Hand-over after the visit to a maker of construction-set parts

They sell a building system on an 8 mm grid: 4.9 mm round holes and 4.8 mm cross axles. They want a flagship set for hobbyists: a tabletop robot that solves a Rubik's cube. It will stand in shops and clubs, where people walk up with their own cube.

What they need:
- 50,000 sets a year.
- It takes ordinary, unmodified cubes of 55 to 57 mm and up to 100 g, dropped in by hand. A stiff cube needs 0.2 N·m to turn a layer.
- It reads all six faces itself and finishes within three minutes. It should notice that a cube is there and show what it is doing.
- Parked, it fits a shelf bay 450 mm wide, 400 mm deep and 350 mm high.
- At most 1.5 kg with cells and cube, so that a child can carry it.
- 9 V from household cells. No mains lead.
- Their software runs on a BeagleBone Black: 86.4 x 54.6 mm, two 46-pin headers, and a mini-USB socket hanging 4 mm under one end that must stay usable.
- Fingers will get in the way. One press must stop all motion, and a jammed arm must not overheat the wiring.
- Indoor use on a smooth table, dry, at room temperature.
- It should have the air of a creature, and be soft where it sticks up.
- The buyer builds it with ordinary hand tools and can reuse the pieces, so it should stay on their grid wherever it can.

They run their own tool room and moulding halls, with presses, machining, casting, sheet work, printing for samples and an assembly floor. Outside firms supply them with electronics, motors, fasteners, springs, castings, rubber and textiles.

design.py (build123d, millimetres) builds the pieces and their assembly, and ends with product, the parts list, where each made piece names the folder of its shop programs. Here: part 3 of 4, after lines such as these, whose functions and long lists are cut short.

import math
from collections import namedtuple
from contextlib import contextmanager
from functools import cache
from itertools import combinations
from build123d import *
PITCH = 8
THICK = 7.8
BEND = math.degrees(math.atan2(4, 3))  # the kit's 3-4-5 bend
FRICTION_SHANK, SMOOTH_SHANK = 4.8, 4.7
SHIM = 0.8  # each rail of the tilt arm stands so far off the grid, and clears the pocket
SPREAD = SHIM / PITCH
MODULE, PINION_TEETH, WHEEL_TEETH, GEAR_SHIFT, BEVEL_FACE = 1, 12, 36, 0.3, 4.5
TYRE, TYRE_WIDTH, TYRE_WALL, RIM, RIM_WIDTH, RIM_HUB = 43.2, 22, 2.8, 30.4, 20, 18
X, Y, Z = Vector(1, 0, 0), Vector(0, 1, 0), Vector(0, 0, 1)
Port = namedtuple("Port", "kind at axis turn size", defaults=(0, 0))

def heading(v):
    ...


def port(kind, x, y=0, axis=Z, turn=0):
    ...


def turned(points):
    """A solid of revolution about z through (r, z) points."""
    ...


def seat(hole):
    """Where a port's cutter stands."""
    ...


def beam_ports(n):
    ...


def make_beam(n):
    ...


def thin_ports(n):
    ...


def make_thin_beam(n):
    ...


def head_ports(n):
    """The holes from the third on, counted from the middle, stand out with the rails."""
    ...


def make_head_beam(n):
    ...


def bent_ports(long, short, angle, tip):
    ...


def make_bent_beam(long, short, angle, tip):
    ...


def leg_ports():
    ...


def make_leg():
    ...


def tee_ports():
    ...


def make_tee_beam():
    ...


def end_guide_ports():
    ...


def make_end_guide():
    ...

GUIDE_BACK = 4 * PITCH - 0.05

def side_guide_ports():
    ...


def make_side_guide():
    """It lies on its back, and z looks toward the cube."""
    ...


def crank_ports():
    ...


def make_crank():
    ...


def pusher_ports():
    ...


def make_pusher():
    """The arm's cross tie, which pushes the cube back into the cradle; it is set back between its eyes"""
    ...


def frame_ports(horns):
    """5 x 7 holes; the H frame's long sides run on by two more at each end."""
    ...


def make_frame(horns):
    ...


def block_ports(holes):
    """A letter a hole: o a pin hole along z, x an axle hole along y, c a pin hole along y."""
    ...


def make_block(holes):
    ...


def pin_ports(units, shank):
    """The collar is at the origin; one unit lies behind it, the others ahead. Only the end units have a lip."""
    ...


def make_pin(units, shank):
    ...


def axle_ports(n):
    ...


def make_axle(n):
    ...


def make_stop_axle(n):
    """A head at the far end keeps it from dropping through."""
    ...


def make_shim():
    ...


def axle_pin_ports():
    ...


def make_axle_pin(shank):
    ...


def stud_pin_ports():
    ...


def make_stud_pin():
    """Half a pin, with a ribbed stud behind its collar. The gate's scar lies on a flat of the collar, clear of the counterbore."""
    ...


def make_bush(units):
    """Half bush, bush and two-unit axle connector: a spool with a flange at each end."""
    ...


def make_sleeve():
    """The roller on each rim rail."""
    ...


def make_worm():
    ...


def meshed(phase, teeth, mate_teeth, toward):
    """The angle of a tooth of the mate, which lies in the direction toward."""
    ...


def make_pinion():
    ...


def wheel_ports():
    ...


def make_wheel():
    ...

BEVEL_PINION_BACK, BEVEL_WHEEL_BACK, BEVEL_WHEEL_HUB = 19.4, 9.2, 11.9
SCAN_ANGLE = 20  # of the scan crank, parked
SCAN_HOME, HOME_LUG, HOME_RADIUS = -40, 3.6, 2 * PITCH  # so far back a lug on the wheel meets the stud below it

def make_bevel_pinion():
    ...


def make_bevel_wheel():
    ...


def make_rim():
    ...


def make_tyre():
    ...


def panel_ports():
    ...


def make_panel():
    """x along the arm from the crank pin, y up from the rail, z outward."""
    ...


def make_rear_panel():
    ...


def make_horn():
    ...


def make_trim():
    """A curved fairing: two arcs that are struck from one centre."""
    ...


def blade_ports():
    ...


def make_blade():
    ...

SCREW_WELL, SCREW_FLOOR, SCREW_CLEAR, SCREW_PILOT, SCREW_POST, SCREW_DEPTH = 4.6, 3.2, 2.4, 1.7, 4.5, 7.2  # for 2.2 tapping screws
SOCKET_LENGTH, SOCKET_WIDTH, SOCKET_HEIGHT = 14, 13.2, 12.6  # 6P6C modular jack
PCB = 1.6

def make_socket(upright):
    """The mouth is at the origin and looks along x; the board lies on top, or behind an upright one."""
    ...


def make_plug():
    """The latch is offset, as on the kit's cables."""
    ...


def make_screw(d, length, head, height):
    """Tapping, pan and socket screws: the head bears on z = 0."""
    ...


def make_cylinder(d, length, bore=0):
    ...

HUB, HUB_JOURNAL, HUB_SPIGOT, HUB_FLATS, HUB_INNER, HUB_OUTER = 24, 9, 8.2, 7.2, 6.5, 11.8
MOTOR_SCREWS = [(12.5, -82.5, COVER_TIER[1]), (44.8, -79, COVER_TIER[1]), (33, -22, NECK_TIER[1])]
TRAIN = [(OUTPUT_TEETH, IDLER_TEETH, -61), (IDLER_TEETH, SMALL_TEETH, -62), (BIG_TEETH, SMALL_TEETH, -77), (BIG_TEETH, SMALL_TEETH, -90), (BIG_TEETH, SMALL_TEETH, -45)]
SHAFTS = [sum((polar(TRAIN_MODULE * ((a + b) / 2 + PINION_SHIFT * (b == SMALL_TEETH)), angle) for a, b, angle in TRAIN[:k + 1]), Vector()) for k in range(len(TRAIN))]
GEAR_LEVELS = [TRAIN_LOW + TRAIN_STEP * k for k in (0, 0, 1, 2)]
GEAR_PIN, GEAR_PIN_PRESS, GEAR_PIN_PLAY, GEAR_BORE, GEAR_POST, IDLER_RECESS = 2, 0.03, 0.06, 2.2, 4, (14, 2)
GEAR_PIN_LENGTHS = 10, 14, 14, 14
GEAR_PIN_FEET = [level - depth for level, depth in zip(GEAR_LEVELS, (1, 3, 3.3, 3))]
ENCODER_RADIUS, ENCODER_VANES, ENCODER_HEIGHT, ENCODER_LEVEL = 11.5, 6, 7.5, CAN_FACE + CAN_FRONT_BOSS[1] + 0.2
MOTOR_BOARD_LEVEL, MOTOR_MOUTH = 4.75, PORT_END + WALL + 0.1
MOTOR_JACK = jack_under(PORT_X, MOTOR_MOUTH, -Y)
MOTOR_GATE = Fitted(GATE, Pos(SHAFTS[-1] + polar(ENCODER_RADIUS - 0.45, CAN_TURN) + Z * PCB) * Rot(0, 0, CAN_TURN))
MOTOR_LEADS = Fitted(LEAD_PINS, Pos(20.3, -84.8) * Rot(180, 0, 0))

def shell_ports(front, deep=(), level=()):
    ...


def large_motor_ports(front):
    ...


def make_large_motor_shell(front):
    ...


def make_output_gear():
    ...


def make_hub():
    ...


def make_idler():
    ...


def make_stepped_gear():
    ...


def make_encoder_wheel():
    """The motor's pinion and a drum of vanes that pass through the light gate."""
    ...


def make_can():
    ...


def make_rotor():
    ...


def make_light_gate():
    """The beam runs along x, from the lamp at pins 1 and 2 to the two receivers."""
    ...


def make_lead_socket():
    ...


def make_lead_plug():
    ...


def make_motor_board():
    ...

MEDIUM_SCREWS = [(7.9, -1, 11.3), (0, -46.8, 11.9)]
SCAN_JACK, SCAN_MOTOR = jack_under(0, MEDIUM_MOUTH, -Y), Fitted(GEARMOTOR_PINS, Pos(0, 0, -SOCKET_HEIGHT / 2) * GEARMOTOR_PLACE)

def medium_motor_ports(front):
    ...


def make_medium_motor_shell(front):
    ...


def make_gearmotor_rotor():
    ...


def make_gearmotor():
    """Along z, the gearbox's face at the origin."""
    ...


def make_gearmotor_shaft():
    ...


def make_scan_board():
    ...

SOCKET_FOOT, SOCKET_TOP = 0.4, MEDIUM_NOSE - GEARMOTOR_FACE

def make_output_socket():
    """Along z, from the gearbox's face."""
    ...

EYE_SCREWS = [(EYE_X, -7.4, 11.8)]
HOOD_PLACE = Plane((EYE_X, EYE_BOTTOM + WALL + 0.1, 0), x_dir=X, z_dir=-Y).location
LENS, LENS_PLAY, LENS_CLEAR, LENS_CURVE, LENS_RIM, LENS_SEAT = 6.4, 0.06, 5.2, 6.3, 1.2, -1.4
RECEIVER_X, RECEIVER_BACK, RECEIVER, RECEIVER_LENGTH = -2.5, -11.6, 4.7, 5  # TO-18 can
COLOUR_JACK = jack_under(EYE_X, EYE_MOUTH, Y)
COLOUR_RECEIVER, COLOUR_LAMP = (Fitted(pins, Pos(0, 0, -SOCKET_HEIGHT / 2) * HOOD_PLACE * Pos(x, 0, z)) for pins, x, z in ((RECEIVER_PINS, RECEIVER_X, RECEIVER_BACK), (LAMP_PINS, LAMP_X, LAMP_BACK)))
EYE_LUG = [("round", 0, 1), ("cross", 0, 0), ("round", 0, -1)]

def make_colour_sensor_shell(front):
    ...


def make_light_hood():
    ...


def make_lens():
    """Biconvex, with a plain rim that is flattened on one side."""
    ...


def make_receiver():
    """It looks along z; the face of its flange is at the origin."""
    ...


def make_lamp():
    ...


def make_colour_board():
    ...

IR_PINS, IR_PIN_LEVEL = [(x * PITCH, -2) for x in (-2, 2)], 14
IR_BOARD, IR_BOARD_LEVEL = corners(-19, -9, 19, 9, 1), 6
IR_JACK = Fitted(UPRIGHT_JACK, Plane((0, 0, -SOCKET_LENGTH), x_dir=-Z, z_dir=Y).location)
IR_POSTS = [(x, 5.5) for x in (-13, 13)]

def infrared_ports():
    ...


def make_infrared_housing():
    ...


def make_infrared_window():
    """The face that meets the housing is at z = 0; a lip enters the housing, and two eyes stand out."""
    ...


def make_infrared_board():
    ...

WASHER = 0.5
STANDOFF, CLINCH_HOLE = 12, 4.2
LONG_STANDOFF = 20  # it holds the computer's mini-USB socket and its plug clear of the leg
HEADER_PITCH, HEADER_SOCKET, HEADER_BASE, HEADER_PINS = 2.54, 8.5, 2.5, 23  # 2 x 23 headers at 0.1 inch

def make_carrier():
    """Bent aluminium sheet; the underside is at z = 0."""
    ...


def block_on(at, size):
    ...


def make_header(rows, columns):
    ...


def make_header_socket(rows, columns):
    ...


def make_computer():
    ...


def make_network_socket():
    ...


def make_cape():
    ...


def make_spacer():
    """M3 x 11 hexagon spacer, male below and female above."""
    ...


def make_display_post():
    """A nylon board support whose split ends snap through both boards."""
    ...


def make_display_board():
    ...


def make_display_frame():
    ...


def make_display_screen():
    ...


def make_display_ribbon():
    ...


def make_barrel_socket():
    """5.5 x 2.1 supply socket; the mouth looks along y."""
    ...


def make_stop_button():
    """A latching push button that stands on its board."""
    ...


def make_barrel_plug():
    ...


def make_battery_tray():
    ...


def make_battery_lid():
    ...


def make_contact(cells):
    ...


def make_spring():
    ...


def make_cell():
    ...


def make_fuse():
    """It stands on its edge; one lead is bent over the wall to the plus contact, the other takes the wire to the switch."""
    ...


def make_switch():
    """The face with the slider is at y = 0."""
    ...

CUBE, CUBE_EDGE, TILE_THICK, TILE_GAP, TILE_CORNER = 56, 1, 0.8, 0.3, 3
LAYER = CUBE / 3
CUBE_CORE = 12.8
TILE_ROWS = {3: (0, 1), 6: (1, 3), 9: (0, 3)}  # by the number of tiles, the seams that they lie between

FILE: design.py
def make_cube_core():
    with BuildPart() as part:
        Sphere(CUBE_CORE / 2)
    return part.part


def make_cube_layers(layers):
    """The lowest layer has a stud on which the upper two turn; they close round the core."""
    side = CUBE - 2 * TILE_THICK
    with BuildPart() as part:
        if layers == 1:
            add(block_on(Z * TILE_THICK, (side, side, LAYER - TILE_THICK - 0.05)))
            add(Pos(0, 0, LAYER) * turned([(0, -1), (4, -1), (4, 1.2), (7, 1.2), (7, 2.2), (0, 2.2)]))
        else:
            add(block_on(Z * (LAYER + 0.05), (side, side, 2 * LAYER - TILE_THICK - 0.05)))
            add(Pos(0, 0, LAYER) * turned([(0, -1), (4.1, -1), (4.1, 1.1), (7.2, 1.1), (7.2, 3.2), (0, 3.2)]), mode=Mode.SUBTRACT)
            with Locations((0, 0, CUBE / 2)):
                Sphere(CUBE_CORE / 2 + 0.1, mode=Mode.SUBTRACT)
    return part.part


def make_cube_tiles(tiles):
    """Rows of three tiles of the face whose middle is the origin. They are mitred at the cube's edges, and round where four of them meet."""
    low, high = ((seam - 1.5) * LAYER for seam in TILE_ROWS[tiles])
    with BuildSketch() as star:
        Rectangle(2 * TILE_CORNER, 2 * TILE_CORNER)
        with GridLocations(2 * TILE_CORNER + TILE_GAP, 2 * TILE_CORNER + TILE_GAP, 2, 2):
            Circle(TILE_CORNER, mode=Mode.SUBTRACT)
    with BuildPart() as part:
        Box(CUBE, CUBE, CUBE, align=(Align.CENTER, Align.CENTER, Align.MAX))
        fillet(part.edges(), CUBE_EDGE)
        with BuildSketch(Plane.XY.reverse()):
            Rectangle(CUBE, CUBE)
        extrude(amount=TILE_THICK, taper=45, mode=Mode.INTERSECT)
        add(block_on(Vector(0, (low + high) / 2, -1), (CUBE + 1, high - low - 0.1, 2)), mode=Mode.INTERSECT)
        with PolarLocations(LAYER / 2, 4):
            Box(TILE_GAP, CUBE, TILE_THICK, mode=Mode.SUBTRACT)
        with BuildSketch():
            with GridLocations(LAYER, LAYER, 2, 2):
                add(star.sketch)
        extrude(amount=-1, mode=Mode.SUBTRACT)
    return part.part


# ---------------------------------------------------------------- the list of pieces
COLOURS = {"black": "#141416", "red": "#d21f1b", "grey": "#a9adb0", "white": "#f2f0ea", "blue": "#1c4fc4", "yellow": "#f2c21b", "tan": "#d9c49a",
           "green": "#1f9a45", "orange": "#f07818", "dark": "#3a3a3e"}
ACETAL = "acetal (POM)"
Kind = namedtuple("Kind", "make sizes entry ports")
KINDS = {}


def made(name, make, sizes=(), ports=(), material="ABS", **more):
    KINDS[name] = Kind(make, sizes, {"folder": name.lower().replace(" ", "_"), "material": material, **more}, list(ports))


def bought(name, what, make, sizes=(), ports=(), **more):
    KINDS[name] = Kind(make, sizes, {"bought": what, **more}, list(ports))


for n in (1, 2, 3, 5, 7, 9, 11, 13, 15):
    made(f"Beam {n}", make_beam, (n,), beam_ports(n))
made("Thin beam 7", make_thin_beam, (7,), thin_ports(7))
BENT_BEAMS = {"Bent beam 3x7": (7, 3, BEND, "cross"), "Bent beam 4x6": (6, 4, BEND, "round"), "Bent beam 4x4": (4, 4, BEND, "cross"), "L beam": (4, 2, 90, "round")}
for name, sizes in BENT_BEAMS.items():
    made(name, make_bent_beam, sizes, bent_ports(*sizes))
made("Leg beam", make_leg, (), leg_ports())
made("T beam", make_tee_beam, (), tee_ports())
for n in (7, 9):
    made(f"Head beam {n}", make_head_beam, (n,), head_ports(n))
made("End guide", make_end_guide, (), end_guide_ports(), ACETAL)
made("Side guide", make_side_guide, (), side_guide_ports(), ACETAL)
made("Crank", make_crank, (), crank_ports())
made("Pusher", make_pusher, (), pusher_ports())
made("Frame", make_frame, (False,), frame_ports(False))
made("H frame", make_frame, (True,), frame_ports(True))
BLOCKS = {"Short block": "ox", "Long block": "oox", "Double block": "xox", "Pivot block": "oco"}
for name, holes in BLOCKS.items():
    made(name, make_block, (holes,), block_ports(holes))
PINS = {"Pin": (2, FRICTION_SHANK), "Long pin": (3, FRICTION_SHANK), "Smooth pin": (2, SMOOTH_SHANK), "Long smooth pin": (3, SMOOTH_SHANK)}
for name, sizes in PINS.items():
    made(name, make_pin, sizes, pin_ports(*sizes), ACETAL, flexible=sizes[1] == SMOOTH_SHANK)  # a pivot's slotted end springs through its link
made("Axle pin", make_axle_pin, (FRICTION_SHANK,), axle_pin_ports(), ACETAL)
made("Stud pin", make_stud_pin, (), stud_pin_ports(), ACETAL)
made("Smooth axle pin", make_axle_pin, (SMOOTH_SHANK,), axle_pin_ports(), ACETAL, flexible=True)
for n in (2, 3, 5, 6, 7, 8, 9, 10):
    made(f"Axle {n}", make_axle, (n,), axle_ports(n), ACETAL)
made("Stop axle", make_stop_axle, (7,), axle_ports(7), ACETAL)
made("Shim", make_shim, (), [Port("round", Vector(), Z, size=SHIM)], ACETAL)
BUSHES = {"Half bush": 0.5, "Bush": 1, "Axle connector": 2}
for name, units in BUSHES.items():
    made(name, make_bush, (units,), [Port("cross", Vector(), X, size=units * PITCH)])
made("Worm", make_worm, (), [Port("cross", Vector(), X, size=2 * PITCH)])
made("Sleeve", make_sleeve, (), [Port("round", Vector(), X, size=2 * PITCH)])
made("Pinion", make_pinion, (), [port("cross", 0)], "PA6")
made("Gear wheel", make_wheel, (), wheel_ports(), ACETAL)
made("Bevel pinion", make_bevel_pinion, (), [Port("cross", Z * (3 - BEVEL_PINION_BACK), Z)], "PA6")
made("Bevel wheel", make_bevel_wheel, (), [Port("cross", Z * (THICK / 2 - BEVEL_WHEEL_HUB), Z)], ACETAL)
made("Rim", make_rim, (), [Port("cross", Vector(), Z, size=RIM_HUB)])
made("Tyre", make_tyre, material="rubber NR", finish="black rubber")
made("Front panel", make_panel, (), panel_ports())
made("Rear panel", make_rear_panel, (), [p._replace(at=Vector(p.at.X, -p.at.Y)) for p in panel_ports()])
made("Horn", make_horn, (), beam_ports(1), "TPE")
made("Trim", make_trim, (), beam_ports(2))
made("Blade", make_blade, (), blade_ports(), "TPE")  # soft, so that it bends aside when it is knocked
for side, front in (("front", True), ("rear", False)):
    made(f"Large motor {side} shell", make_large_motor_shell, (front,), large_motor_ports(front), finish="#c3c5c9 plastic")
    made(f"Medium motor {side} shell", make_medium_motor_shell, (front,), medium_motor_ports(front), finish="#e9e8e4 plastic")
    made(f"Colour sensor {side} shell", make_colour_sensor_shell, (front,), shell_ports(front, (), EYE_LUG), finish="#d9dad8 plastic")
made("Output gear", make_output_gear, (), [Port("cross", Vector(), Z, size=2 * HUB_OUTER)], ACETAL, finish=COLOURS["red"] + " plastic")
made("Motor hub", make_hub, finish=COLOURS["red"] + " plastic")
made("Idler", make_idler, material="PA6-GF30", finish="white plastic")
made("Stepped gear", make_stepped_gear, material=ACETAL, finish="white plastic")
made("Encoder wheel", make_encoder_wheel, material="PA6", finish="black plastic")
made("Output socket", make_output_socket, (), [Port("cross", Z * (SOCKET_TOP - PITCH / 2), Z)], ACETAL, finish=COLOURS["red"] + " plastic")
made("Light hood", make_light_hood, finish="#101012 plastic")
made("Lens", make_lens, material="PC", finish="clear")
made("Infrared housing", make_infrared_housing, (), infrared_ports(), "PC", finish="#2a2a2d plastic")
made("Infrared window", make_infrared_window, material="PC", finish="#0b0708 plastic")
made("Motor board", make_motor_board, material="FR4")
made("Scan board", make_scan_board, material="FR4")
made("Colour board", make_colour_board, material="FR4")
made("Infrared board", make_infrared_board, material="FR4")
made("Expansion board", make_cape, material="FR4", finish="#16130f plastic")
made("Carrier", make_carrier, material="aluminium 5052-H32", finish="aluminium")
made("Battery tray", make_battery_tray, finish="#1d1b1b plastic")
made("Battery lid", make_battery_lid, finish="#1d1b1b plastic")
made("Link contact", make_contact, (2,), material="brass C260", finish="nickel")
made("End contact", make_contact, (1,), material="brass C260", finish="nickel")
made("Cell spring", make_spring, material="spring steel", finish="nickel")

BRUSHED_MOTOR = "brushed DC motor 9 V 2.4 W, size 130, 7800 rpm free, 12 mN m at 1.2 A stalled, knurled 2 mm shaft, with 60 mm leads"
GEAR_MOTOR = "planetary gear motor 16 mm, 9 V 1.2 W, 245 rpm free, 0.08 N m running, 0.12 N m stalled, 4 mm shaft with two flats, with encoder and six board pins"
COMPUTER, DISPLAY = "BeagleBone Black single-board computer, 5 V 2 W", "2.2 inch TFT display module 220 x 176, 5 V 0.3 W"
PUZZLE = "3 x 3 puzzle cube, 56 mm"
bought("Motor can", BRUSHED_MOTOR, make_can, material="steel", finish="zinc steel", grams=16)
bought("Motor rotor", BRUSHED_MOTOR, make_rotor, material="steel", finish="copper", grams=9)
bought("Gear motor", GEAR_MOTOR, make_gearmotor, material="steel", finish="zinc steel", grams=21)
bought("Gear motor rotor", GEAR_MOTOR, make_gearmotor_rotor, material="steel", finish="copper", grams=3)
bought("Gear motor shaft", GEAR_MOTOR, make_gearmotor_shaft, material="steel", grams=1.5)
bought("Light gate", "slotted photo-interrupter, two channels, 5 V", make_light_gate, material="PC", finish="black plastic", grams=0.2)
bought("Socket", "6P6C modular jack connector, side entry, offset latch, gold-plated contacts", make_socket, (False,), material="PA6", finish="black plastic", grams=2)
bought("Upright socket", "6P6C modular jack connector, top entry, offset latch, gold-plated contacts", make_socket, (True,), material="PA6", finish="black plastic", grams=2)
bought("Lead socket", "PH board connector, 2 ways, 2 mm, keyed, 2 A", make_lead_socket, material="PA6", finish="white plastic", grams=0.15)
bought("Lead plug", "PH crimp plug connector, 2 ways, 2 mm, keyed, 2 A", make_lead_plug, material="PA6", finish="white plastic", grams=0.1)
bought("Lamp", "RGB LED 5 mm, diffused, common anode, 20 mA", make_lamp, material="PC", finish="white plastic", grams=0.3)
bought("Receiver", "phototransistor for visible light, TO-18 can with a flat window", make_receiver, material="steel", finish="nickel", grams=0.3)
bought("Plug", "6P6C modular plug connector, offset latch, gold-plated contacts", make_plug, material="PC", finish="#8c8a84 plastic", grams=1)
for name, length in (("Gear pin", GEAR_PIN_LENGTHS[0]), ("Long gear pin", GEAR_PIN_LENGTHS[1])):
    bought(name, f"ISO2338 2x{length}", make_cylinder, (GEAR_PIN, length))
bought("Shell screw", "TAPPING 2.2x9.5", make_screw, (2.2, 9.5, 4.2, 1.8))
bought("Short screw", "TAPPING 2.2x6.5", make_screw, (2.2, 6.5, 4.2, 1.8))
bought("Box screw", "TAPPING 2.2x13", make_screw, (2.2, 13, 4.2, 1.8))
bought("Pan screw", "ISO7045 M3x6", make_screw, (3, 6, 5.6, 2.4))
bought("Cap screw", "ISO4762 M3x10", make_screw, (3, 10, 5.5, 3), finish="zinc steel")
bought("Long cap screw", "ISO4762 M3x12", make_screw, (3, 12, 5.5, 3), finish="zinc steel")
bought("Washer", "ISO7089 M3", make_cylinder, (7, WASHER, 3.2))
bought("Standoff", "STANDOFF M3x12", make_cylinder, (CLINCH_HOLE, STANDOFF, 3))
bought("Long standoff", "STANDOFF M3x20", make_cylinder, (CLINCH_HOLE, LONG_STANDOFF, 3))
bought("Clinch nut", "CLINCH M3", turned, ([(1.5, -0.9), (CLINCH_HOLE / 2, -0.9), (CLINCH_HOLE / 2, 0), (3.15, 0), (3.15, 1.5), (1.5, 1.5)],))
bought("Spacer", "hexagon spacer M3 x 11, male and female", make_spacer, material="brass", finish="nickel", grams=1.8,
       threads=[{"male": True, "d": 3, "pitch": 0.5, "from": [0, 0, 0], "to": [0, 0, -6]}, {"male": False, "d": 3, "pitch": 0.5, "from": [0, 0, HEADER_SOCKET + HEADER_BASE], "to": [0, 0, 4]}])
bought("Computer", COMPUTER, make_computer, material="FR4", finish="#121214 plastic", grams=36)
bought("Network socket", COMPUTER, make_network_socket, material="steel", finish="nickel", grams=4)
bought("Header", "pin header 2 x 23, 2.54 mm", make_header, (2, HEADER_PINS), material="PA6", finish="black plastic", grams=2.6)
bought("Display socket", "female header connector 1 x 11, 2.54 mm", make_header_socket, (1, 11), material="PA6", finish="black plastic", grams=0.8)
bought("Display post", "nylon board support 11 mm", make_display_post, material="PA6", finish="white plastic", grams=0.3)
bought("Display board", DISPLAY, make_display_board, material="FR4", finish="#d8352a plastic", grams=10)
bought("Display frame", DISPLAY, make_display_frame, material="PC", finish="white plastic", grams=4)
bought("Display screen", DISPLAY, make_display_screen, material="glass", finish="#0c2a1a plastic", grams=5)
bought("Display ribbon", DISPLAY, make_display_ribbon, material="PET", finish="#8a4a14 plastic", grams=0.05)
bought("Supply socket", "DC socket 5.5 x 2.1 for boards, 3 A", make_barrel_socket, material="PA6", finish="black plastic", grams=1.5)
bought("Stop button", "latching push-button switch for boards, normally closed, 24 mm red cap", make_stop_button, material="PA6", finish=COLOURS["red"] + " plastic", grams=4)
bought("Supply plug", "DC plug 5.5 x 2.1, 3 A", make_barrel_plug, material="PVC", finish="black plastic", grams=4)
bought("Plug sleeve", "heat-shrink marker sleeve 10 mm", make_cylinder, (10.2, 13, 9.56), material="PVC", finish="white plastic", grams=0.2)
bought("Cell", "CELL AA", make_cell, grams=23)
bought("Box fuse", "resettable fuse, radial PTC, 2.5 A 16 V", make_fuse, material="PA6", finish="#d8a428 plastic", grams=0.6)
bought("Switch", "slide switch, 3 A 30 V", make_switch, material="PA6", finish="black plastic", grams=1)
for name, layers in (("Cube lower layer", 1), ("Cube upper layers", 2)):
    bought(name, PUZZLE, make_cube_layers, (layers,), material="ABS", finish="#7a1612 plastic", grams=24 * layers, prop=True)
bought("Cube core", PUZZLE, make_cube_core, material="ABS", finish="white plastic", grams=1, prop=True)
for n in TILE_ROWS:
    bought(f"Cube tiles {n}", PUZZLE, make_cube_tiles, (n,), material="ABS", grams=0.7 * n / 3, prop=True)


@cache
def shape(kind):
    return KINDS[kind].make(*KINDS[kind].sizes)


# ---------------------------------------------------------------- building on the grid
class Copy:
    """One piece in its place."""

    def __init__(self, kind, colour, place, body):
        self.kind, self.place, self.body = kind, place, body
        self.piece = f"{kind} {colour}" if colour else kind
        self.name = f"{self.piece}-{1 + sum(c.piece == self.piece for c in COPIES)}"
        self.colour = colour
        self.ports = [p._replace(at=tuple(point(place, p.at)), axis=tuple(direction(place, p.axis)), turn=direction(place * seat(p), X), size=p.size or PITCH) for p in KINDS[kind].ports]
        COPIES.append(self)


Site = namedtuple("Site", "frame body members steps")
Mate = namedtuple("Mate", "male stem female hole")
HOLES = "round", "cross"
COPIES, MATES, JOINS, ORDER = [], [], [], []
SITES = [Site(Location(), "frame", [], ORDER)]


def point(place, p):
    return (place * Pos(Vector(p))).position


def direction(place, v):
    return point(place, v) - place.position


def xz(angle):
    """A direction in the front view."""
    return Vector(math.cos(math.radians(angle)), 0, math.sin(math.radians(angle)))


def on_grid(at, along=X, holes=Z):
    return Plane(Vector(at) * PITCH, x_dir=along, z_dir=holes).location


def engaged(stem, hole):
    """Whether a pin or axle passes through a hole."""
    gap = [b - a for a, b in zip(stem.at, hole.at)]
    run = sum(g * a for g, a in zip(gap, stem.axis))
    return abs(run) < (stem.size + hole.size) / 2 - 1.5 and sum(g * g for g in gap) - run * run < 0.1 and abs(sum(a * b for a, b in zip(stem.axis, hole.axis))) > 0.999


def mates_between(males, females):
    holes = [(c, p) for c in females for p in c.ports if p.kind in HOLES]
    return [Mate(male, stem, female, hole) for male in males for stem in male.ports if stem.kind not in HOLES for female, hole in holes if engaged(stem, hole)]


def way_out(mate, moves_male):
    """Pins part at their collar; an axle leaves what holds it by the shorter way."""
    axis, centre = Vector(mate.stem.axis), mate.male.place.position
    if moves_male or not mate.male.kind[-1].isdigit():
        held = [mate.hole] if not mate.male.kind[-1].isdigit() else [m.hole for m in MATES if m.male is mate.male]
        lead = sum((centre - Vector(h.at)).dot(axis) for h in held) * (1 if moves_male else -1)
    else:
        others = [m.hole for m in MATES if m.male is mate.male and m is not mate and m.female in SITES[-1].members]
        lead = sum((Vector(mate.hole.at) - Vector(h.at)).dot(axis) for h in others) or (Vector(mate.hole.at) - centre).dot(axis)
    return axis * (1 if lead > -0.01 else -1)


def step(new, names, come, out):
    """Enters what is new in the order of assembly, and finds the holes that its pins and axles pass."""
    site = SITES[-1]
    stems, holes = mates_between(new, site.members), mates_between(site.members, new)
    MATES.extend(stems + holes)
    entry = {"put": names}
    if site.members:
        come = direction(site.frame, come) if come is not None else way_out((stems + holes)[0], bool(stems))
        travel = PITCH
        for mate in stems + holes:
            sign = -1 if mate in stems else 1
            ends = [(Vector(p.at) - Vector(mate.hole.at)).dot(come) * sign + p.size / 2 for p in mate.male.ports]
            travel = max(travel, max(ends) + mate.hole.size / 2)
        moves = [come * (travel + 1)] + [direction(site.frame, v) for v in out]
        entry.update({"path": moves} if out else {"from": come, "travel": travel + CLEAR})
    site.steps.append(entry)
    site.members.extend(new)


CLEAR = 30  # how far a piece is carried beyond its pins


def put(kind, colour, *places, body=None, come=None, out=()):
    """One step of the assembly: copies that don't touch one another. come: the side they come from, where no pin tells; out: further moves round what is in the way."""
    site = SITES[-1]
    new = [Copy(kind, colour, site.frame * place, body or site.body) for place in places]
    step(new, [c.name for c in new], come, out)
    return new[0] if len(new) == 1 else new


@contextmanager
def within(frame=Location(), body=None):
    site = SITES[-1]
    SITES.append(site._replace(frame=site.frame * frame, body=body or site.body))
    yield
    SITES.pop()


@contextmanager
def group(name, frame=Location(), body=None, come=None, out=()):
    """What is built aside, and then put on as one."""
    site = SITES[-1]
    SITES.append(Site(site.frame * frame, body or site.body, [], []))
    yield
    built = SITES.pop()
    ORDER.append({"group": name, "steps": built.steps})
    step(built.members, ["@" + name], come, out)


def join(how, first, *others):
    JOINS.extend([first.name, other.name, how] for other in others)


def beam(n, colour, along, holes, *starts, **how):
    return put(f"Beam {n}", colour, *(on_grid(at, along, holes) for at in starts), **how)


def flat(kind, colour, along, side, *starts, **how):
    """Bent beams and frames: from the long arm's end, with the bend toward side."""
    return put(kind, colour, *(on_grid(at, along, along.cross(side)) for at in starts), **how)

def block(kind, colour, along, holes, *starts, **how):
    """holes: the axis of its pin holes."""
    return put(kind + " block", colour, *(on_grid(at, along, holes) for at in starts), **how)


def lying(at, way):
    return on_grid(at, way, Y if abs(way.Y) < 0.5 else Z)


PIN_COLOURS = {"Pin": "black", "Long pin": "blue", "Smooth pin": "grey", "Long smooth pin": "tan", "Axle pin": "blue", "Smooth axle pin": "tan"}


def pins(way, *holes, kind="Pin", colour=None, **how):
    """Each begins in the hole that is given and runs on along way; an axle pin begins with its axle."""
    return put(kind, colour or PIN_COLOURS[kind], *(lying(Vector(at) + way / 2, way) for at in holes), **how)


def axle(n, way, *holes, **how):
    return put(f"Axle {n}", "grey" if n % 2 else "black", *(lying(Vector(at) + way * (n - 1) / 2, way) for at in holes), **how)


def bush(kind, colour, way, *centres, **how):
    return put(kind, colour, *(lying(at, way) for at in centres), **how)


def key_and_join():
    """Turns each axle to the cross hole that it is keyed in, and each bush to its axle. A pin's lips snap into their holes; ribs and axles are a push fit."""
    loose = (*BUSHES, "Worm", "Rim")
    for follows_hole in (True, False):
        for mate in (m for m in MATES if m.hole.kind == "cross" and (m.female.kind not in loose) == follows_hole):
            if follows_hole:
                mate.male.place = Plane(mate.male.place.position, x_dir=mate.stem.axis, z_dir=mate.hole.turn).location
            elif mate.female.kind != "Rim":
                mate.female.place = Plane(mate.female.place.position, x_dir=mate.hole.axis, z_dir=direction(mate.male.place, Z)).location
    for mate in MATES:
        if (mate.stem.kind in ("pin", "ribs") or mate.hole.kind == "cross") and {mate.male.body, mate.female.body} not in CLOSED_LOOPS:
            join("snap" if mate.stem.kind == "pin" else "press", mate.male, mate.female)


def copies(piece):
    return [shape(c.kind).moved(c.place) for c in COPIES if c.piece == piece]


# ---------------------------------------------------------------- axes and linkages, in mm
def knee(a, to_a, b, to_b):
    """The pin that lies to_a from a and to_b from b, on the left of the way from a to b in the front view."""
    span = (b - a).length
    return a + xz(slope(b - a) + math.degrees(math.acos((to_a**2 + span**2 - to_b**2) / (2 * to_a * span)))) * to_a


def slope(v):
    return math.degrees(math.atan2(v.Z, v.X))


def chord(kind):
    """The distance between a bent beam's end holes, and its angle to the long arm."""
    tip = KINDS[kind].ports[-1].at
    return tip.length, heading(tip)


def upright(origin, angle=0):
    return Pos(origin) * Rot(0, -angle, 0)


def aimed(at, way):
    return Plane(at, z_dir=way).location


def facing_front(origin):
    return Plane(origin, x_dir=X, z_dir=-Y).location


TILT_AXIS, TILT_ANGLE, TILT_HOME = Vector(-22, 0, 17) * PITCH, -69, -11.9
LIFT_AXIS, LIFT_ANGLE = Vector(-17, 0, 14) * PITCH, -0.4
ARM_PIN, CATCH_AT = Vector(11, 0, -1) * PITCH, Vector(23, 0, 1)
TAIL_PIN = TILT_AXIS + xz(TILT_ANGLE) * chord("Bent beam 4x4")[0]
ROCKER_FOOT = LIFT_AXIS + xz(LIFT_ANGLE - chord("Bent beam 4x6")[1]) * chord("Bent beam 4x6")[0]
ROCKER_HEAD = knee(TAIL_PIN, ARM_PIN.length, ROCKER_FOOT, chord("Bent beam 3x7")[0])
ARM = upright(TAIL_PIN, slope(ROCKER_HEAD - TAIL_PIN) - slope(ARM_PIN))
TILT_CRANK_ANGLE = TILT_ANGLE + chord("Bent beam 4x4")[1]
RAIL, POST_ANGLE = 4 + SPREAD, 119

CRADLE_MOTOR_AXIS = Vector(3, 0, 8) * PITCH
CUBE_LEVEL = 13.5 * PITCH + THICK / 2
CUBE_MIDDLE = CUBE_LEVEL + CUBE / 2

SCAN_AXIS = Vector(13, 0, 17) * PITCH
INNER_PIVOT, OUTER_PIVOT, SCAN_LINK = Vector(9, 0, 13) * PITCH, Vector(15, 0, 12) * PITCH, 12 * PITCH
SCAN_CRANK_PIN = SCAN_AXIS + xz(SCAN_ANGLE) * 2 * PITCH
ROD_PIN = knee(INNER_PIVOT, 5 * PITCH, SCAN_CRANK_PIN, 3 * PITCH)
KNOB_PIN, INNER_TOP = (INNER_PIVOT + (ROD_PIN - INNER_PIVOT).normalized() * along for along in (PITCH, SCAN_LINK))
HEAD_PINS = xz(180 - BEND) * PITCH, X * 6 * PITCH
OUTER_TOP = knee(INNER_TOP, (HEAD_PINS[1] - HEAD_PINS[0]).length, OUTER_PIVOT, SCAN_LINK)
HEAD = upright(OUTER_TOP, slope(OUTER_TOP - INNER_TOP) - slope(HEAD_PINS[1] - HEAD_PINS[0])) * Pos(-HEAD_PINS[1])
HEAD_AXLES = xz(180 - BEND) * 2, X * 2
EYE_AT = HEAD_AXLES[0] - X * 4
SIDES = {"front": -1, "rear": 1}
# The pins that close a loop are listed under "loops", not as joins.
CLOSED_LOOPS = [*({f"{side} rod", f"{side} inner link"} for side in SIDES), *({"scan head", f"{side} outer link"} for side in SIDES), {"scan head", "rear inner link"}]
NAMED = {}  # copies and places that joints, drives and cables refer to


def across(p, y):
    """The grid place of a pin at p, y units behind the middle."""
    return p / PITCH + Y * y


# ---------------------------------------------------------------- motors and sensors
REAR_HALF = Rot(0, 180, 0)


def close_shell(kind, screws, side=Z):
    put(kind, None, Location(), come=Z)
    for x, y, top in screws:
        put("Shell screw", None, aimed(Vector(x, y) + side * SCREW_FLOOR, side), come=side)


def fit(kind, board, fitted):
    """Solders a part into its board."""
    side = -direction(fitted.place, fitted.footprint.way)
    part = put(kind, None, fitted.place, come=side)
    join("solder", board, part)
    return part


def large_motor(name, frame, output_body, phase, **how):
    """phase: the angle of the hub's cross."""
    phases = [phase]
    for teeth, mate_teeth, toward in TRAIN:
        phases.append(meshed(phases[-1], teeth, mate_teeth, toward))
    places = [Pos(shaft + Z * level) * Rot(0, 0, angle) for shaft, level, angle in zip(SHAFTS, [*GEAR_LEVELS, ENCODER_LEVEL], phases[1:])]
    with group(name + " motor", frame, **how):
        rear = put("Large motor rear shell", None, REAR_HALF)
        feet = [Pos(shaft + Z * foot) for shaft, foot in zip(SHAFTS, GEAR_PIN_FEET)]
        join("press", rear, put("Gear pin", None, feet[0], come=Z), *put("Long gear pin", None, *feet[1:], come=Z))
        with group(name + " brushed motor", Pos(SHAFTS[-1]), come=Z):
            can, rotor = (Copy(kind, None, SITES[-1].frame, body) for kind, body in (("Motor can", "frame"), ("Motor rotor", name + " rotor")))
            step([can, rotor], [can.name, rotor.name], None, ())
        join("press", rear, can)
        output = put("Output gear", None, Rot(0, 0, phase), body=output_body, come=Z)
        gears = [put("Stepped gear" if k else "Idler", None, places[k], body=f"{name} gear {k + 1}", come=Z) for k in range(4)]
        with group(name + " motor board", Pos(0, 0, MOTOR_BOARD_LEVEL), come=Z):
            board = put("Motor board", None, Location())
            socket, gate, leads = (fit(kind, board, fitted) for kind, fitted in (("Socket", MOTOR_JACK), ("Light gate", MOTOR_GATE), ("Lead socket", MOTOR_LEADS)))
            # the motor's leads are long enough to be plugged in before the board is laid down
            join("press", leads, put("Lead plug", None, MOTOR_LEADS.place, come=-Z))
        wheel = put("Encoder wheel", None, places[-1], body=name + " rotor", come=Z)
        join("press", rotor, wheel)
        close_shell("Large motor front shell", MOTOR_SCREWS)
        join("press", output, put("Motor hub", None, Rot(0, 0, phase) * Pos(0, 0, HUB_INNER), body=output_body, come=Z))
        join("press", output, put("Motor hub", None, Rot(0, 0, phase + 90) * REAR_HALF * Pos(0, 0, HUB_INNER), body=output_body, come=-Z))
        NAMED[name] = dict(frame=SITES[-1].frame, gears=[output, *gears, wheel], drive=[can.name, rotor.name], socket=socket)


def medium_motor():
    turn = Rot(0, 0, 180 / PINION_TEETH)
    with group("scan motor", facing_front(SCAN_AXIS - Z * 3 * PITCH)):
        put("Medium motor rear shell", None, REAR_HALF)
        with group("scan motor board", Pos(0, 0, SOCKET_HEIGHT / 2), come=Z):
            board = put("Scan board", None, Location())
            socket = fit("Socket", board, SCAN_JACK)
            with group("scan gear motor", SCAN_MOTOR.place, come=-Z):
                case, shaft = Copy("Gear motor", None, SITES[-1].frame, "frame"), Copy("Gear motor shaft", None, SITES[-1].frame * turn, "scan pinion")
                rotor = Copy("Gear motor rotor", None, SITES[-1].frame, "scan rotor")
                step([case, rotor, shaft], [case.name, rotor.name, shaft.name], None, ())
                join("press", shaft, put("Output socket", None, turn, body="scan pinion", come=Z))
            join("solder", board, case)
        close_shell("Medium motor front shell", MEDIUM_SCREWS)
        axle(2, Y, (0, 0, 0), body="scan pinion", come=Y)
        pinion = put("Bevel pinion", "black", Plane((0, 3 * PITCH, 0), x_dir=X, z_dir=Y).location * turn, body="scan pinion", come=Y)
        NAMED["scan"] = dict(frame=SITES[-1].frame, drive=[case.name, rotor.name], gearbox=[rotor.name, shaft.name], socket=socket, pinion=pinion)


def colour_sensor(frame):
    with group("colour sensor", frame):
        put("Colour sensor rear shell", None, REAR_HALF)
        with group("colour sensor core", come=Z):
            with within(Pos(0, 0, SOCKET_HEIGHT / 2)):
                board = put("Colour board", None, Location())
                socket, receiver, lamp = (fit(kind, board, fitted) for kind, fitted in (("Socket", COLOUR_JACK), ("Receiver", COLOUR_RECEIVER), ("Lamp", COLOUR_LAMP)))
            with group("light hood", HOOD_PLACE, come=-Y):
                hood, lens = put("Light hood", None, Location()), put("Lens", None, Pos(RECEIVER_X, 0, LENS_SEAT + LENS_RIM / 2), come=Z)
                join("glue", hood, lens)
        close_shell("Colour sensor front shell", EYE_SCREWS, -Z)
        NAMED["colour"] = dict(frame=SITES[-1].frame, socket=socket, lens=lens)


def infrared_sensor(frame):
    top = IR_BOARD_LEVEL + PCB
    with group("infrared sensor", frame):
        housing = put("Infrared housing", None, Location())
        with group("infrared board", Pos(0, 0, top) * Rot(0, 180, 0), come=-Z):
            socket = fit("Upright socket", put("Infrared board", None, Location()), IR_JACK)
        put("Short screw", None, *(Pos(*p, IR_BOARD_LEVEL) * Rot(0, 180, 0) for p in IR_POSTS), come=-Z)
        join("weld", housing, put("Infrared window", None, Rot(0, 180, 0), come=-Z))
        NAMED["infrared"] = dict(socket=socket)


# ---------------------------------------------------------------- frame; places are in pitches
def spine():
    flat("Frame", "black", Z, Y, (7, -2, 4))
    pins(Z, (7, -1, 4), (7, 1, 4), out=[X * 30])
    block_out = [-X * 40]
    flat("T beam", "black", -X, Y, (7, 0, 5), out=block_out)
    pins(Z, (5, 0, 5), (6, 0, 5), out=block_out)
    beam(15, "black", X, Z, (-8, 0, 6), out=block_out)
    pins(-Z, (7, -1, 10), (7, 1, 10), out=[X * 30])
    flat("T beam", "black", -X, Y, (7, 0, 9), out=[-X * 8, Y * 40])
    pins(Z, (5, 0, 9), (6, 0, 9))
    pins(-Z, (-8, 0, 6), (-6, 0, 6))
    beam(5, "black", Y, Z, (-8, -1, 5), (-6, -1, 5))
    pins(Z, *((x, y, 5) for x in (-8, -6) for y in (-1, 1, 2)))
    for y in (-1, 1):
        beam(9, "black", X, Z, (-14, y, 6))
    beam(7, "black", X, Z, (-8, 2, 6))
    pins(Z, (-2, 2, 6), *((x, y, 6) for x in (-14, -10) for y in (-1, 1)))
    tilt_stand()
    large_motor("cradle", Pos(CRADLE_MOTOR_AXIS) * Rot(0, 0, 180), "cradle pinion", 180 / PINION_TEETH)
    with within(body="cradle"):
        axle(7, Z, (0, 0, 5.5), come=Z)
        bush("Half bush", "yellow", Z, (0, 0, 5.25), come=-Z)
        bush("Half bush", "yellow", Z, (0, 0, 6.75))
        bush("Worm", "grey", Z, (0, 0, 8))
        bush("Half bush", "yellow", Z, (0, 0, 9.25))
    pins(Z, (-2, 2, 9))
    with group("upper spine"):
        beam(15, "black", X, Z, (-8, 0, 10))
        pins(-Z, (-7, 0, 10))
        pins(-Z, (-4, 0, 10), kind="Long pin")
        beam(3, "black", Y, Z, (-7, 0, 9), (-4, 0, 9))
        pins(Z, (-7, 2, 9), (-4, 2, 9))
        beam(15, "black", X, Z, (-8, 2, 10))
    # a thin beam bears both shafts right under their gears, and holds them apart
    put("Stud pin", "grey", *(lying((x, 0, 10.5), -Z) for x in (-2, 4)), come=Z)
    put("Thin beam 7", "black", on_grid((-2, 0, 10.75)), come=Z)
    with within(body="cradle pinion"):
        # the shaft hangs by its head on the pinion, which stands on the thin beam
        with group("pinion shaft", come=Z):
            put("Stop axle", "grey", lying((3, 0, 8.5), Z))
            NAMED["pinion"] = put("Pinion", "black", on_grid((3, 0, 11.5)) * Rot(0, 0, 180 / PINION_TEETH), come=-Z)
        bush("Half bush", "yellow", Z, (3, 0, 5.25), come=-Z)
    pins(Z, (-8, 0, 10), (-6, 0, 10))
    beam(9, "black", X, Z, (-14, 0, 11))
    pins(Z, *((x, y, 11) for x in (-14, -10) for y in (-1, 0, 1)))
    beam(3, "black", Y, Z, (-14, -1, 12), (-10, -1, 12))


def tilt_stand():
    with group("tilt stand"):
        large_motor("tilt", facing_front(TILT_AXIS), "tilt crank", TILT_CRANK_ANGLE)
        pins(Y, (-15, -1, 7), kind="Long pin")
        pins(-Y, (-15, 0, 11), kind="Long pin")
        for s in (-1, 1):
            flat("Frame", "grey", X, Z, (-15, s, 7))
            pins(Y * s, (-13, s, 11), (-11, s, 11))
            NAMED["rest", s] = beam(5, "black", X, Y, (-15, 2 * s, 11))
        pins(-X, (-9, -1, 10), (-9, 1, 10), (-9, 1, 8), out=[Y * 40])
        beam(5, "black", Y, X, (-10, -2, 8), (-10, -2, 10), out=[-Y * 60])
        # a tie rod keeps the stand square to the spine
        axle(8, X, (-10, -1, 8), come=X)
        bush("Bush", "red", X, (-8, -1, 8), come=X)
        bush("Bush", "grey", X, (-5, -1, 8), come=X)
        block("Short", "grey", -Y, Z, (-4, 0, 8), come=X)
        bush("Bush", "yellow", X, (-3, -1, 8), come=X)


def foot(x, y, height, spacers):
    with group(f"foot at {x}, {y}", come=-Z):
        rim = put("Rim", "black", Pos(x * PITCH, y * PITCH, TYRE_WIDTH / 2))
        join("snap", rim, put("Tyre", None, Pos(x * PITCH, y * PITCH, TYRE_WIDTH / 2), come=-Z))  # it is stretched over the rim's band
        axle(height, Z, (x, y, 1), come=Z)
        for z in spacers:
            bush("Bush", "grey", Z, (x, y, z))


def legs():
    for s in (-1, 1):
        side = [Y * s * 40]
        pins(-X, (-10, 2 * s, 8), (-10, 2 * s, 10), kind="Long pin", out=side)
        beam(3, "black", Z, X, (-11, 2 * s, 8), out=side)
        flat("Leg beam", "black", -Y * s, Z, (-12, 11 * s, 5), out=side)
        pins(X, (7, 2 * s, 8), (7, 2 * s, 10))
        flat("Leg beam", "black", -Z, Y * s, (8, 2 * s, 14))
        pins(-X, (8, 5 * s, 5), (8, 7 * s, 5))
        beam(7, "black", Y * s, X, (7, 5 * s, 5))
    pins(-X, *((-12, y, 5) for y in (-6, -5, 5, 6)))
    beam(13, "black", Y, X, (-13, -6, 5), out=[-Z * 30])
    axle(3, X, (-14, -3, 5), come=-X)
    bush("Bush", "red", X, (-14, -3, 5), come=-X)
    bush("Bush", "red", X, (-12, -3, 5), come=X)
    # the rear tie carries the back of the cradle motor
    pins(-Z, (-4, 10, 8), (3, 10, 8))
    beam(3, "red", Y, Z, (-4, 10, 7), (3, 10, 7))
    pins(-Z, (-4, 12, 7), (3, 12, 7), kind="Long pin")
    beam(1, "black", X, Z, (-4, 12, 6), (3, 12, 6))
    with group("rear tie"):
        beam(9, "black", X, Z, (-5, 12, 5))
        pins(-Z, *((x, 12, 5) for x in (-5, -3, -2, 2)))
        for x in (-13, -2):
            beam(11, "red", X, Z, (x, 12, 4))
    for x, beside, colour in ((-13, -12, "red"), (8, 7, "grey")):
        pins(X * (x - beside), *((beside, y, 5) for y in (-10, -9, 10, 11)))
        block("Long", colour, Y, X, (x, -10, 5), (x, 10, 5))
        foot(x, -8, 6 if x > 0 else 5, (3, 4))
        foot(x, 12, 5, (3,))


def mast():
    pins(Z, *((x, y, 8) for x in (-4, 3) for y in (8, 9)))
    with group("mast"):
        beam(9, "grey", X, Z, (-4, 9, 11))
        pins(-Z, (-4, 9, 11), (3, 9, 11))
        beam(3, "grey", Y, Z, (-4, 8, 10), (3, 8, 10))
        pins(-Z, (-4, 10, 10), (3, 10, 10))
        beam(3, "grey", Y, Z, (-4, 8, 9), (3, 8, 9))
        pins(Z, (-1, 9, 11), (1, 9, 11))
        flat("Frame", "grey", Z, X, (-2, 9, 12))
        pins(Y, *((x, 9, z) for x in (-2, 2) for z in (16, 18)))
        beam(11, "black", Z, Y, (-2, 10, 15), (2, 10, 15))
        pins(Y, (-2, 10, 15), (2, 10, 15))
        put("Horn", "white", *(on_grid((2 * s, 11, 15), xz(90 - 38 * s), Y) for s in (-1, 1)))
        pins(-Y, *((x, 10, z) for x in (-2, 2) for z in (21, 25)))
        infrared_sensor(Plane((0, 9 * PITCH - IR_PIN_LEVEL, 21 * PITCH - IR_PINS[0][1]), x_dir=-X, z_dir=Y).location)
        beam(5, "red", X, Y, (-2, 9, 25))
        pins(-Y, (-2, 10, 24), (2, 10, 24), kind="Long pin", colour="red")
        beam(7, "red", X, Y, (-3, 9, 24))
        put("Horn", "red", *(on_grid((2 * s, 8, 24), xz(90 - 20 * s), Y) for s in (-1, 1)))
        pins(Y, (-3, 9, 24), (3, 9, 24))
        for s in (-1, 1):
            flat("Trim", "white", X * s, Z, (3 * s, 10, 24))
        axle(3, Y, (-1, 8, 24), (1, 8, 24), come=-Y)
        for y, connectors in ((8, 2), (10, 1)):
            with group(f"crest {connectors}", come=Y * (y - 9)):
                block("Double", "black", X, Z, (-1, y, 24))
                axle(1 + 2 * connectors, Z, (0, y, 23.5), come=Z)
                bush("Half bush", "red", Z, (0, y, 23.25), come=-Z)
                for k in range(connectors):
                    bush("Axle connector", "red", Z, (0, y, 25.5 + 2 * k), come=Z)
                with group(f"blade {connectors}", come=Z):
                    flat("Blade", "grey", Z, Y, (0, y, 25.5 + 2 * connectors))
                    bush("Bush", "red", Z, (0, y, 25 + 2 * connectors), come=-Z)


def cradle():
    with group("cradle", body="cradle"):
        with group("cradle floor"):
            axle(10, Y, (-1, -4.5, 13.5))
            flat("End guide", "black", -X, Z, (-1, 0, 13.5))
            NAMED["floor"] = block("Double", "black", X, Z, (-1, 1, 13.5), come=Y)
            axle(10, Y, (1, -4.5, 13.5), come=Y)
            flat("End guide", "black", X, Z, (1, 0, 13.5), come=-Y)
            block("Double", "black", X, Z, (-1, -1, 13.5), come=-Y)
            for s in (-1, 1):
                for y in (2, 3):
                    beam(7, "black", X, Y, (-3, y * s, 13.5), come=Y * s)
                flat("Side guide", "black", X * s, Z, (0, GUIDE_BACK / PITCH * s, 13.5), come=Y * s)
            pins(-Z, (0, -1, 13.5), (0, 1, 13.5), kind="Long pin")
            beam(5, "red", Y, Z, (0, -2, 12.5))
            NAMED["wheel"] = put("Gear wheel", "black", on_grid((0, 0, 11.5)))
        cradle_wall(-1)
        for x in (-4.5, 4.5):
            beam(3, "black", Z, Y, (x, -3.5, 13.5), out=[X * x * 8])
            put("Crank", "black", on_grid((x, -2.5, 15.5), -Z, Y), out=[X * x * 8])
            axle(10, Y, (x, -4.5, 15.5), come=Y)
            cradle_rail("grey", Y, Vector(x, 0, 15.5))
            put("Crank", "black", on_grid((x, 2.5, 15.5), -Z, Y), come=Y)
            beam(3, "black", Z, Y, (x, 3.5, 13.5), come=Y)
        cradle_wall(1)


def cradle_rail(colour, way, middle):
    for kind, shade, k in (("Bush", "red", -1.5), ("Sleeve", colour, 0), ("Bush", "red", 1.5)):
        bush(kind, shade, way, middle + way * k, come=way)


def cradle_wall(s):
    y = 4.5 * s
    with group(f"cradle wall {s + 2}", come=Y * s):
        axle(8, X, (-3.5, y, 15.5))
        cradle_rail("black", X, Vector(0, y, 15.5))
        for way in (-1, 1):
            flat("L beam", "black", -Z, -Y * s, (2.5 * way, y, 15.5), come=X * way)
            if way < 0:
                axle(10, X, (-4.5, y, 12.5), come=-X)
                block("Short", "black", Z, X, (-1, y, 12.5), come=X)
                bush("Bush", "red", X, (0, y, 12.5), come=X)
                block("Short", "black", Z, X, (1, y, 12.5), come=X)
        for way in (-1, 1):
            flat("L beam", "black", -Z, -Y * s, (3.5 * way, y, 15.5), come=X * way)
            pins(-X * way, (4.5 * way, y, 13.5), kind="Axle pin")
            block("Long", "red", -Z, Y, (4.5 * way, y, 15.5))
            pins(X * way, (3.5 * way, 3.5 * s, 12.5))
            put("Crank", "black", on_grid((4.5 * way, y, 12.5), -Y * s, X), come=X * way)
        pins(-Y * s, (-4.5, y, 14.5), (4.5, y, 14.5), kind="Long pin")


def cube():
    with group("cube", Pos(0, 0, CUBE_LEVEL), come=Z):
        frame, middle, top = SITES[-1].frame, Pos(0, 0, CUBE / 2), Pos(0, 0, CUBE / 2)
        new = [Copy("Cube lower layer", None, frame, "cube"), Copy("Cube upper layers", None, frame, "cube top"), Copy("Cube core", None, frame * middle, "cube core")]
        tiles = [(9, "red", top, "cube top"), (9, "orange", Rot(180, 0, 0) * top, "cube")]
        for k, colour in enumerate(("yellow", "blue", "white", "green")):
            face = Rot(0, 0, 90 * k) * Rot(90, 0, 0) * top
            tiles += [(3, colour, face, "cube"), (6, colour, face, "cube top")]
        new += [Copy(f"Cube tiles {n}", colour, frame * middle * place, body) for n, colour, place, body in tiles]
        NAMED["underside"] = new[4]
        step(new, [c.name for c in new], None, ())


# ---------------------------------------------------------------- tilt arm
def tilt_rail(s):
    """x runs along the arm from the crank pin."""
    y = RAIL * s
    beam(15, "black", X, Z, (7, y, 0))
    axle(3, Z, *((x, y, -2) for x in (10, 12, 15)), (17, y, -1), (19, y, -1), come=Z)
    pins(-Z, (13, y, 0), (14, y, 0), kind="Long pin")
    pins(Z, (18, y, -1), (7, y, -1), (9, y, -1), kind="Long pin")
    beam(11, "red", X, Z, (-1, y, -1))
    block("Double", "red", X, Y, (10, y, -1), (15, y, -1), come=-Z)
    beam(1, "black", X, Z, (14, y, -1))
    beam(1, "red", X, Z, (18, y, -1))
    block("Long", "red", -X, Y, (21, y, -1), come=-Z)
    block("Long", "red", -X, Y, (21, y, 1), come=Z)
    beam(2, "red", X, Z, (17, y, 1), come=Z)
    pins(Z, (1, y, -1))
    block("Pivot", "grey", X, Y, (0, y, 0))
    NAMED["panel", s] = put("Front panel" if s < 0 else "Rear panel", "white", on_grid((0, y, 0), X, Y * s))
    # the head's side: an L beam and a short beam outside, a cheek and two hooks inside
    pins(Y * s, (21, y, 1), (21, y, -1))
    pins(-Y * s, (20, y + s, 1), kind="Axle pin")
    flat("L beam", "black", X, -Z, (20, y + s, 1))
    beam(3, "black", X, Y, (21, y + s, -1))
    pins(Y * s, (22, y, 1), (23, y, -1), kind="Axle pin")
    pins(-Y * s, (22, y + s, -1), (23, y + s, 0))
    flat("L beam", "black", -Z, -X, (22, y, 1))
    block("Long", "red", Z, Y, (23, y, 0))
    block("Short", "red", Z, X, (23, y, -2))


def shim(at, y, s):
    """It lies outside the piece that stands y units from the middle."""
    put("Shim", "black", aimed(at + Y * s * ((y + 0.5) * PITCH + SHIM / 2), Y), come=Y * s)


def tilt_arm():
    with within(body="lift"):
        axle(5, Y, across(LIFT_AXIS, -2), come=-Y)
        for s in (-1, 1):
            NAMED["lift", s] = flat("Bent beam 4x6", "black", xz(LIFT_ANGLE), xz(LIFT_ANGLE - 90), across(LIFT_AXIS, 2 * s), come=Y * s)
    with within(body="tilt crank"):
        axle(9, Y, across(TILT_AXIS, -4), come=-Y)
        for s in (-1, 1):
            bush("Bush", "black", Y, across(TILT_AXIS, 2 * s), come=Y * s)
            shim(TILT_AXIS, 2, s)
            flat("Bent beam 4x4", "black", xz(TILT_CRANK_ANGLE), xz(TILT_CRANK_ANGLE - 90), across(TILT_AXIS, (RAIL - 1) * s), come=Y * s)
            NAMED["home", s] = block("Short", "red", xz(TILT_CRANK_ANGLE), xz(TILT_CRANK_ANGLE + 90), across(TILT_AXIS, RAIL * s) - xz(TILT_CRANK_ANGLE), come=Y * s)
            pins(Y * s, across(TAIL_PIN, (RAIL - 1) * s), kind="Smooth axle pin")
    lean = slope(ROCKER_FOOT - ROCKER_HEAD) + chord("Bent beam 3x7")[1]
    with within(body="rocker"):
        for s in (1, -1):
            pins(-Y * s, across(ROCKER_FOOT, 3 * s), kind="Smooth axle pin")
            flat("Bent beam 3x7", "black", xz(lean), xz(lean - 90), across(ROCKER_HEAD, 3 * s), come=Y * s)
            if s > 0:
                axle(9, Y, across(ROCKER_HEAD, -4), come=Y)
                for kind, y in (("Axle connector", 1.5), ("Bush", 0), ("Axle connector", -1.5)):
                    bush(kind, "red", Y, across(ROCKER_HEAD, y), come=-Y)
            shim(ROCKER_HEAD, 3, s)
        # a short post stands at the front rocker's knee
        bend, way = across(ROCKER_HEAD, -4) + xz(lean) * 6, xz(POST_ANGLE)
        seat_at = bend + xz(POST_ANGLE + 90)
        pins(Y, bend)
        with group("rocker post"):
            block("Short", "black", xz(POST_ANGLE + 90), Y, bend)
            axle(3, way, seat_at, come=way)
            bush("Half bush", "black", way, seat_at + way * 0.75, come=way)
            bush("Axle connector", "grey", way, seat_at + way * 2, come=way)
    with within(ARM, "tilt arm"):
        with group("rear rail"):
            tilt_rail(1)
            # the catch, which draws the cube over the rim
            with within(body="catch"):
                axle(10, Y, CATCH_AT - Y * 4.5, come=-Y)
                for kind, colour, y in (("Bush", "red", RAIL - 1), ("Half bush", "yellow", RAIL - 1.75), ("Axle connector", "red", 0), ("Half bush", "yellow", 1.75 - RAIL), ("Bush", "red", 1 - RAIL)):
                    bush(kind, colour, Y, CATCH_AT + Y * y, come=-Y)
        with group("front rail"):
            tilt_rail(-1)
        put("Pusher", "black", on_grid((13, -RAIL, -1), Y, Z))
        for s in (-1, 1):
            flat("Bent beam 3x7", "black", X, Y * s, (10, RAIL * s, -2), come=-Z)
        pins(-X, (23, -RAIL, 2), (23, RAIL, 2), kind="Axle pin")
        # the head plate, which lies on the cube
        beam(3, "black", Y, X, (22, -RAIL, 2), (22, RAIL - 2, 2))
        pins(-X, *((23, (RAIL - k) * s, 2) for k in (1, 2) for s in (-1, 1)), kind="Long pin")
        put("Head beam 7", "black", on_grid((23, 0, 2), Y, X))
        put("Head beam 9", "black", on_grid((21, 0, 2), Y, X))
        pins(-X, (21, -1, 2), (21, 1, 2))
        beam(3, "black", Y, X, (20, -1, 2))


# ---------------------------------------------------------------- scan tower
def tower_side(s):
    y, side = 2 * s, [Y * s * 30]
    flat("H frame", "grey", Z, X, (9, y, 11))
    pins(-Z, (10, y, 12), (12, y, 12), kind="Axle pin", out=side)
    block("Double", "red", X, Y, (10, y, 12), out=side)
    pins(X, (12, y, 16), kind="Axle pin", out=side)
    block("Long", "red", Z, Y, (12, y, 14), out=side)
    pins(-X, (14, y, 12), kind="Axle pin")
    block("Double", "grey", Z, Y, (14, y, 12))
    axle(3, X, (13, y, 14), come=X)
    block("Long", "grey", Z, Y, (15, y, 12), come=X)
    pins(Z, (10, y, 17), colour="blue")
    block("Short", "red", -Y * s, Z, (10, y, 18))
    pins(-Y * s, (12, y, 14))


def scan_head():
    with group("scan head", HEAD, "scan head"):
        colour_sensor(facing_front(EYE_AT * PITCH))
        axle(3, Y, EYE_AT - Y, come=-Y)
        flat("Bent beam 3x7", "black", X, -Z, EYE_AT + Y, come=Y)
        axle(5, Y, *(at - Y * 2 for at in HEAD_AXLES), come=Y)
        bush("Bush", "grey", Y, *HEAD_AXLES, come=-Y)
        flat("Bent beam 3x7", "black", X, -Z, EYE_AT - Y, come=-Y)
        for s in (-1, 1):
            flat("Bent beam 3x7", "black", -X, Z, across(HEAD_PINS[1], 2 * s), come=Y * s)
            pins(Y * s, across(HEAD_PINS[0], 2 * s), kind="Smooth pin")
            pins(Y * s, across(HEAD_PINS[1], 2 * s), kind="Smooth axle pin", colour="blue")


def scan_arm():
    with group("scan tower"):
        with group("rear tower side"):
            tower_side(1)
            NAMED["stud"] = put("Stud pin", "grey", lying(across(SCAN_AXIS - Z * HOME_RADIUS, 1.5), Y))
        axle(9, Y, across(SCAN_AXIS, -4), body="scan crank", come=Y)
        wheel = Plane(SCAN_AXIS, x_dir=xz(SCAN_ANGLE), z_dir=-Y).location
        NAMED["bevel wheel"] = put("Bevel wheel", "black", wheel, body="scan crank", come=-Y)
        # bushes fill the axle from the wheel to the front frame, and keep the wheel in mesh
        for kind, colour, y in (("Half bush", "black", 0.25), ("Bush", "black", -0.5), ("Half bush", "yellow", -1.25)):
            bush(kind, colour, Y, across(SCAN_AXIS, y), body="scan crank", come=-Y)
        axle(5, Y, (9, -2, 17), (9, -2, 15), (11, -2, 12), come=Y)
        for y in (1, -1):
            block("Double", "grey", Z, X, (9, y, 15), come=-Y)
        medium_motor()
        with group("front tower side"):
            tower_side(-1)
        pins(-X, (10, -1, 18), (10, 1, 18), kind="Axle pin")
        beam(3, "red", Y, X, (9, -1, 18))
        for side, s in SIDES.items():
            pins(Y * s, across(INNER_PIVOT, 2 * s), across(OUTER_PIVOT, 2 * s), kind="Smooth pin")
            for link, pivot, top in (("inner", INNER_PIVOT, INNER_TOP), ("outer", OUTER_PIVOT, OUTER_TOP)):
                beam(13, "black", (top - pivot).normalized(), Y, across(pivot, 3 * s), body=f"{side} {link} link")
            if s < 0:
                scan_head()
        for side, s in SIDES.items():
            with within(body="scan crank"):
                put("Crank", "red", on_grid(across(SCAN_AXIS, 4 * s), xz(SCAN_ANGLE), Y), come=Y * s)
                pins(Y * s, across(SCAN_CRANK_PIN, 4 * s), kind="Smooth pin", colour="blue")
            with within(body=f"{side} inner link"):
                pins(Y * s, across(ROD_PIN, 3 * s), kind="Long smooth pin", colour="grey")
                beam(1, "black", X, Y, across(ROD_PIN, 4 * s))
            beam(5, "black", (SCAN_CRANK_PIN - ROD_PIN).normalized(), Y, across(ROD_PIN, 5 * s), body=f"{side} rod")
        with within(body="front inner link"):
            # a red knob holds a short upright beam near the link's foot
            pins(-Y, across(KNOB_PIN, -3), kind="Long pin", colour="red")
            beam(3, "black", Z, Y, across(KNOB_PIN, -4))
            beam(1, "red", X, Y, across(KNOB_PIN, -5))
        pins(-X, *((9, y, z) for y in (-2, 2) for z in (12, 14)), colour="tan")


# ---------------------------------------------------------------- boards and battery box
def washered(screw, way, *faces):
    """A screw that carries load bears on a beam's face through a washer."""
    put("Washer", None, *(aimed(p, way) for p in faces), come=way)
    put(screw, None, *(aimed(p + way * WASHER, way) for p in faces), come=way)
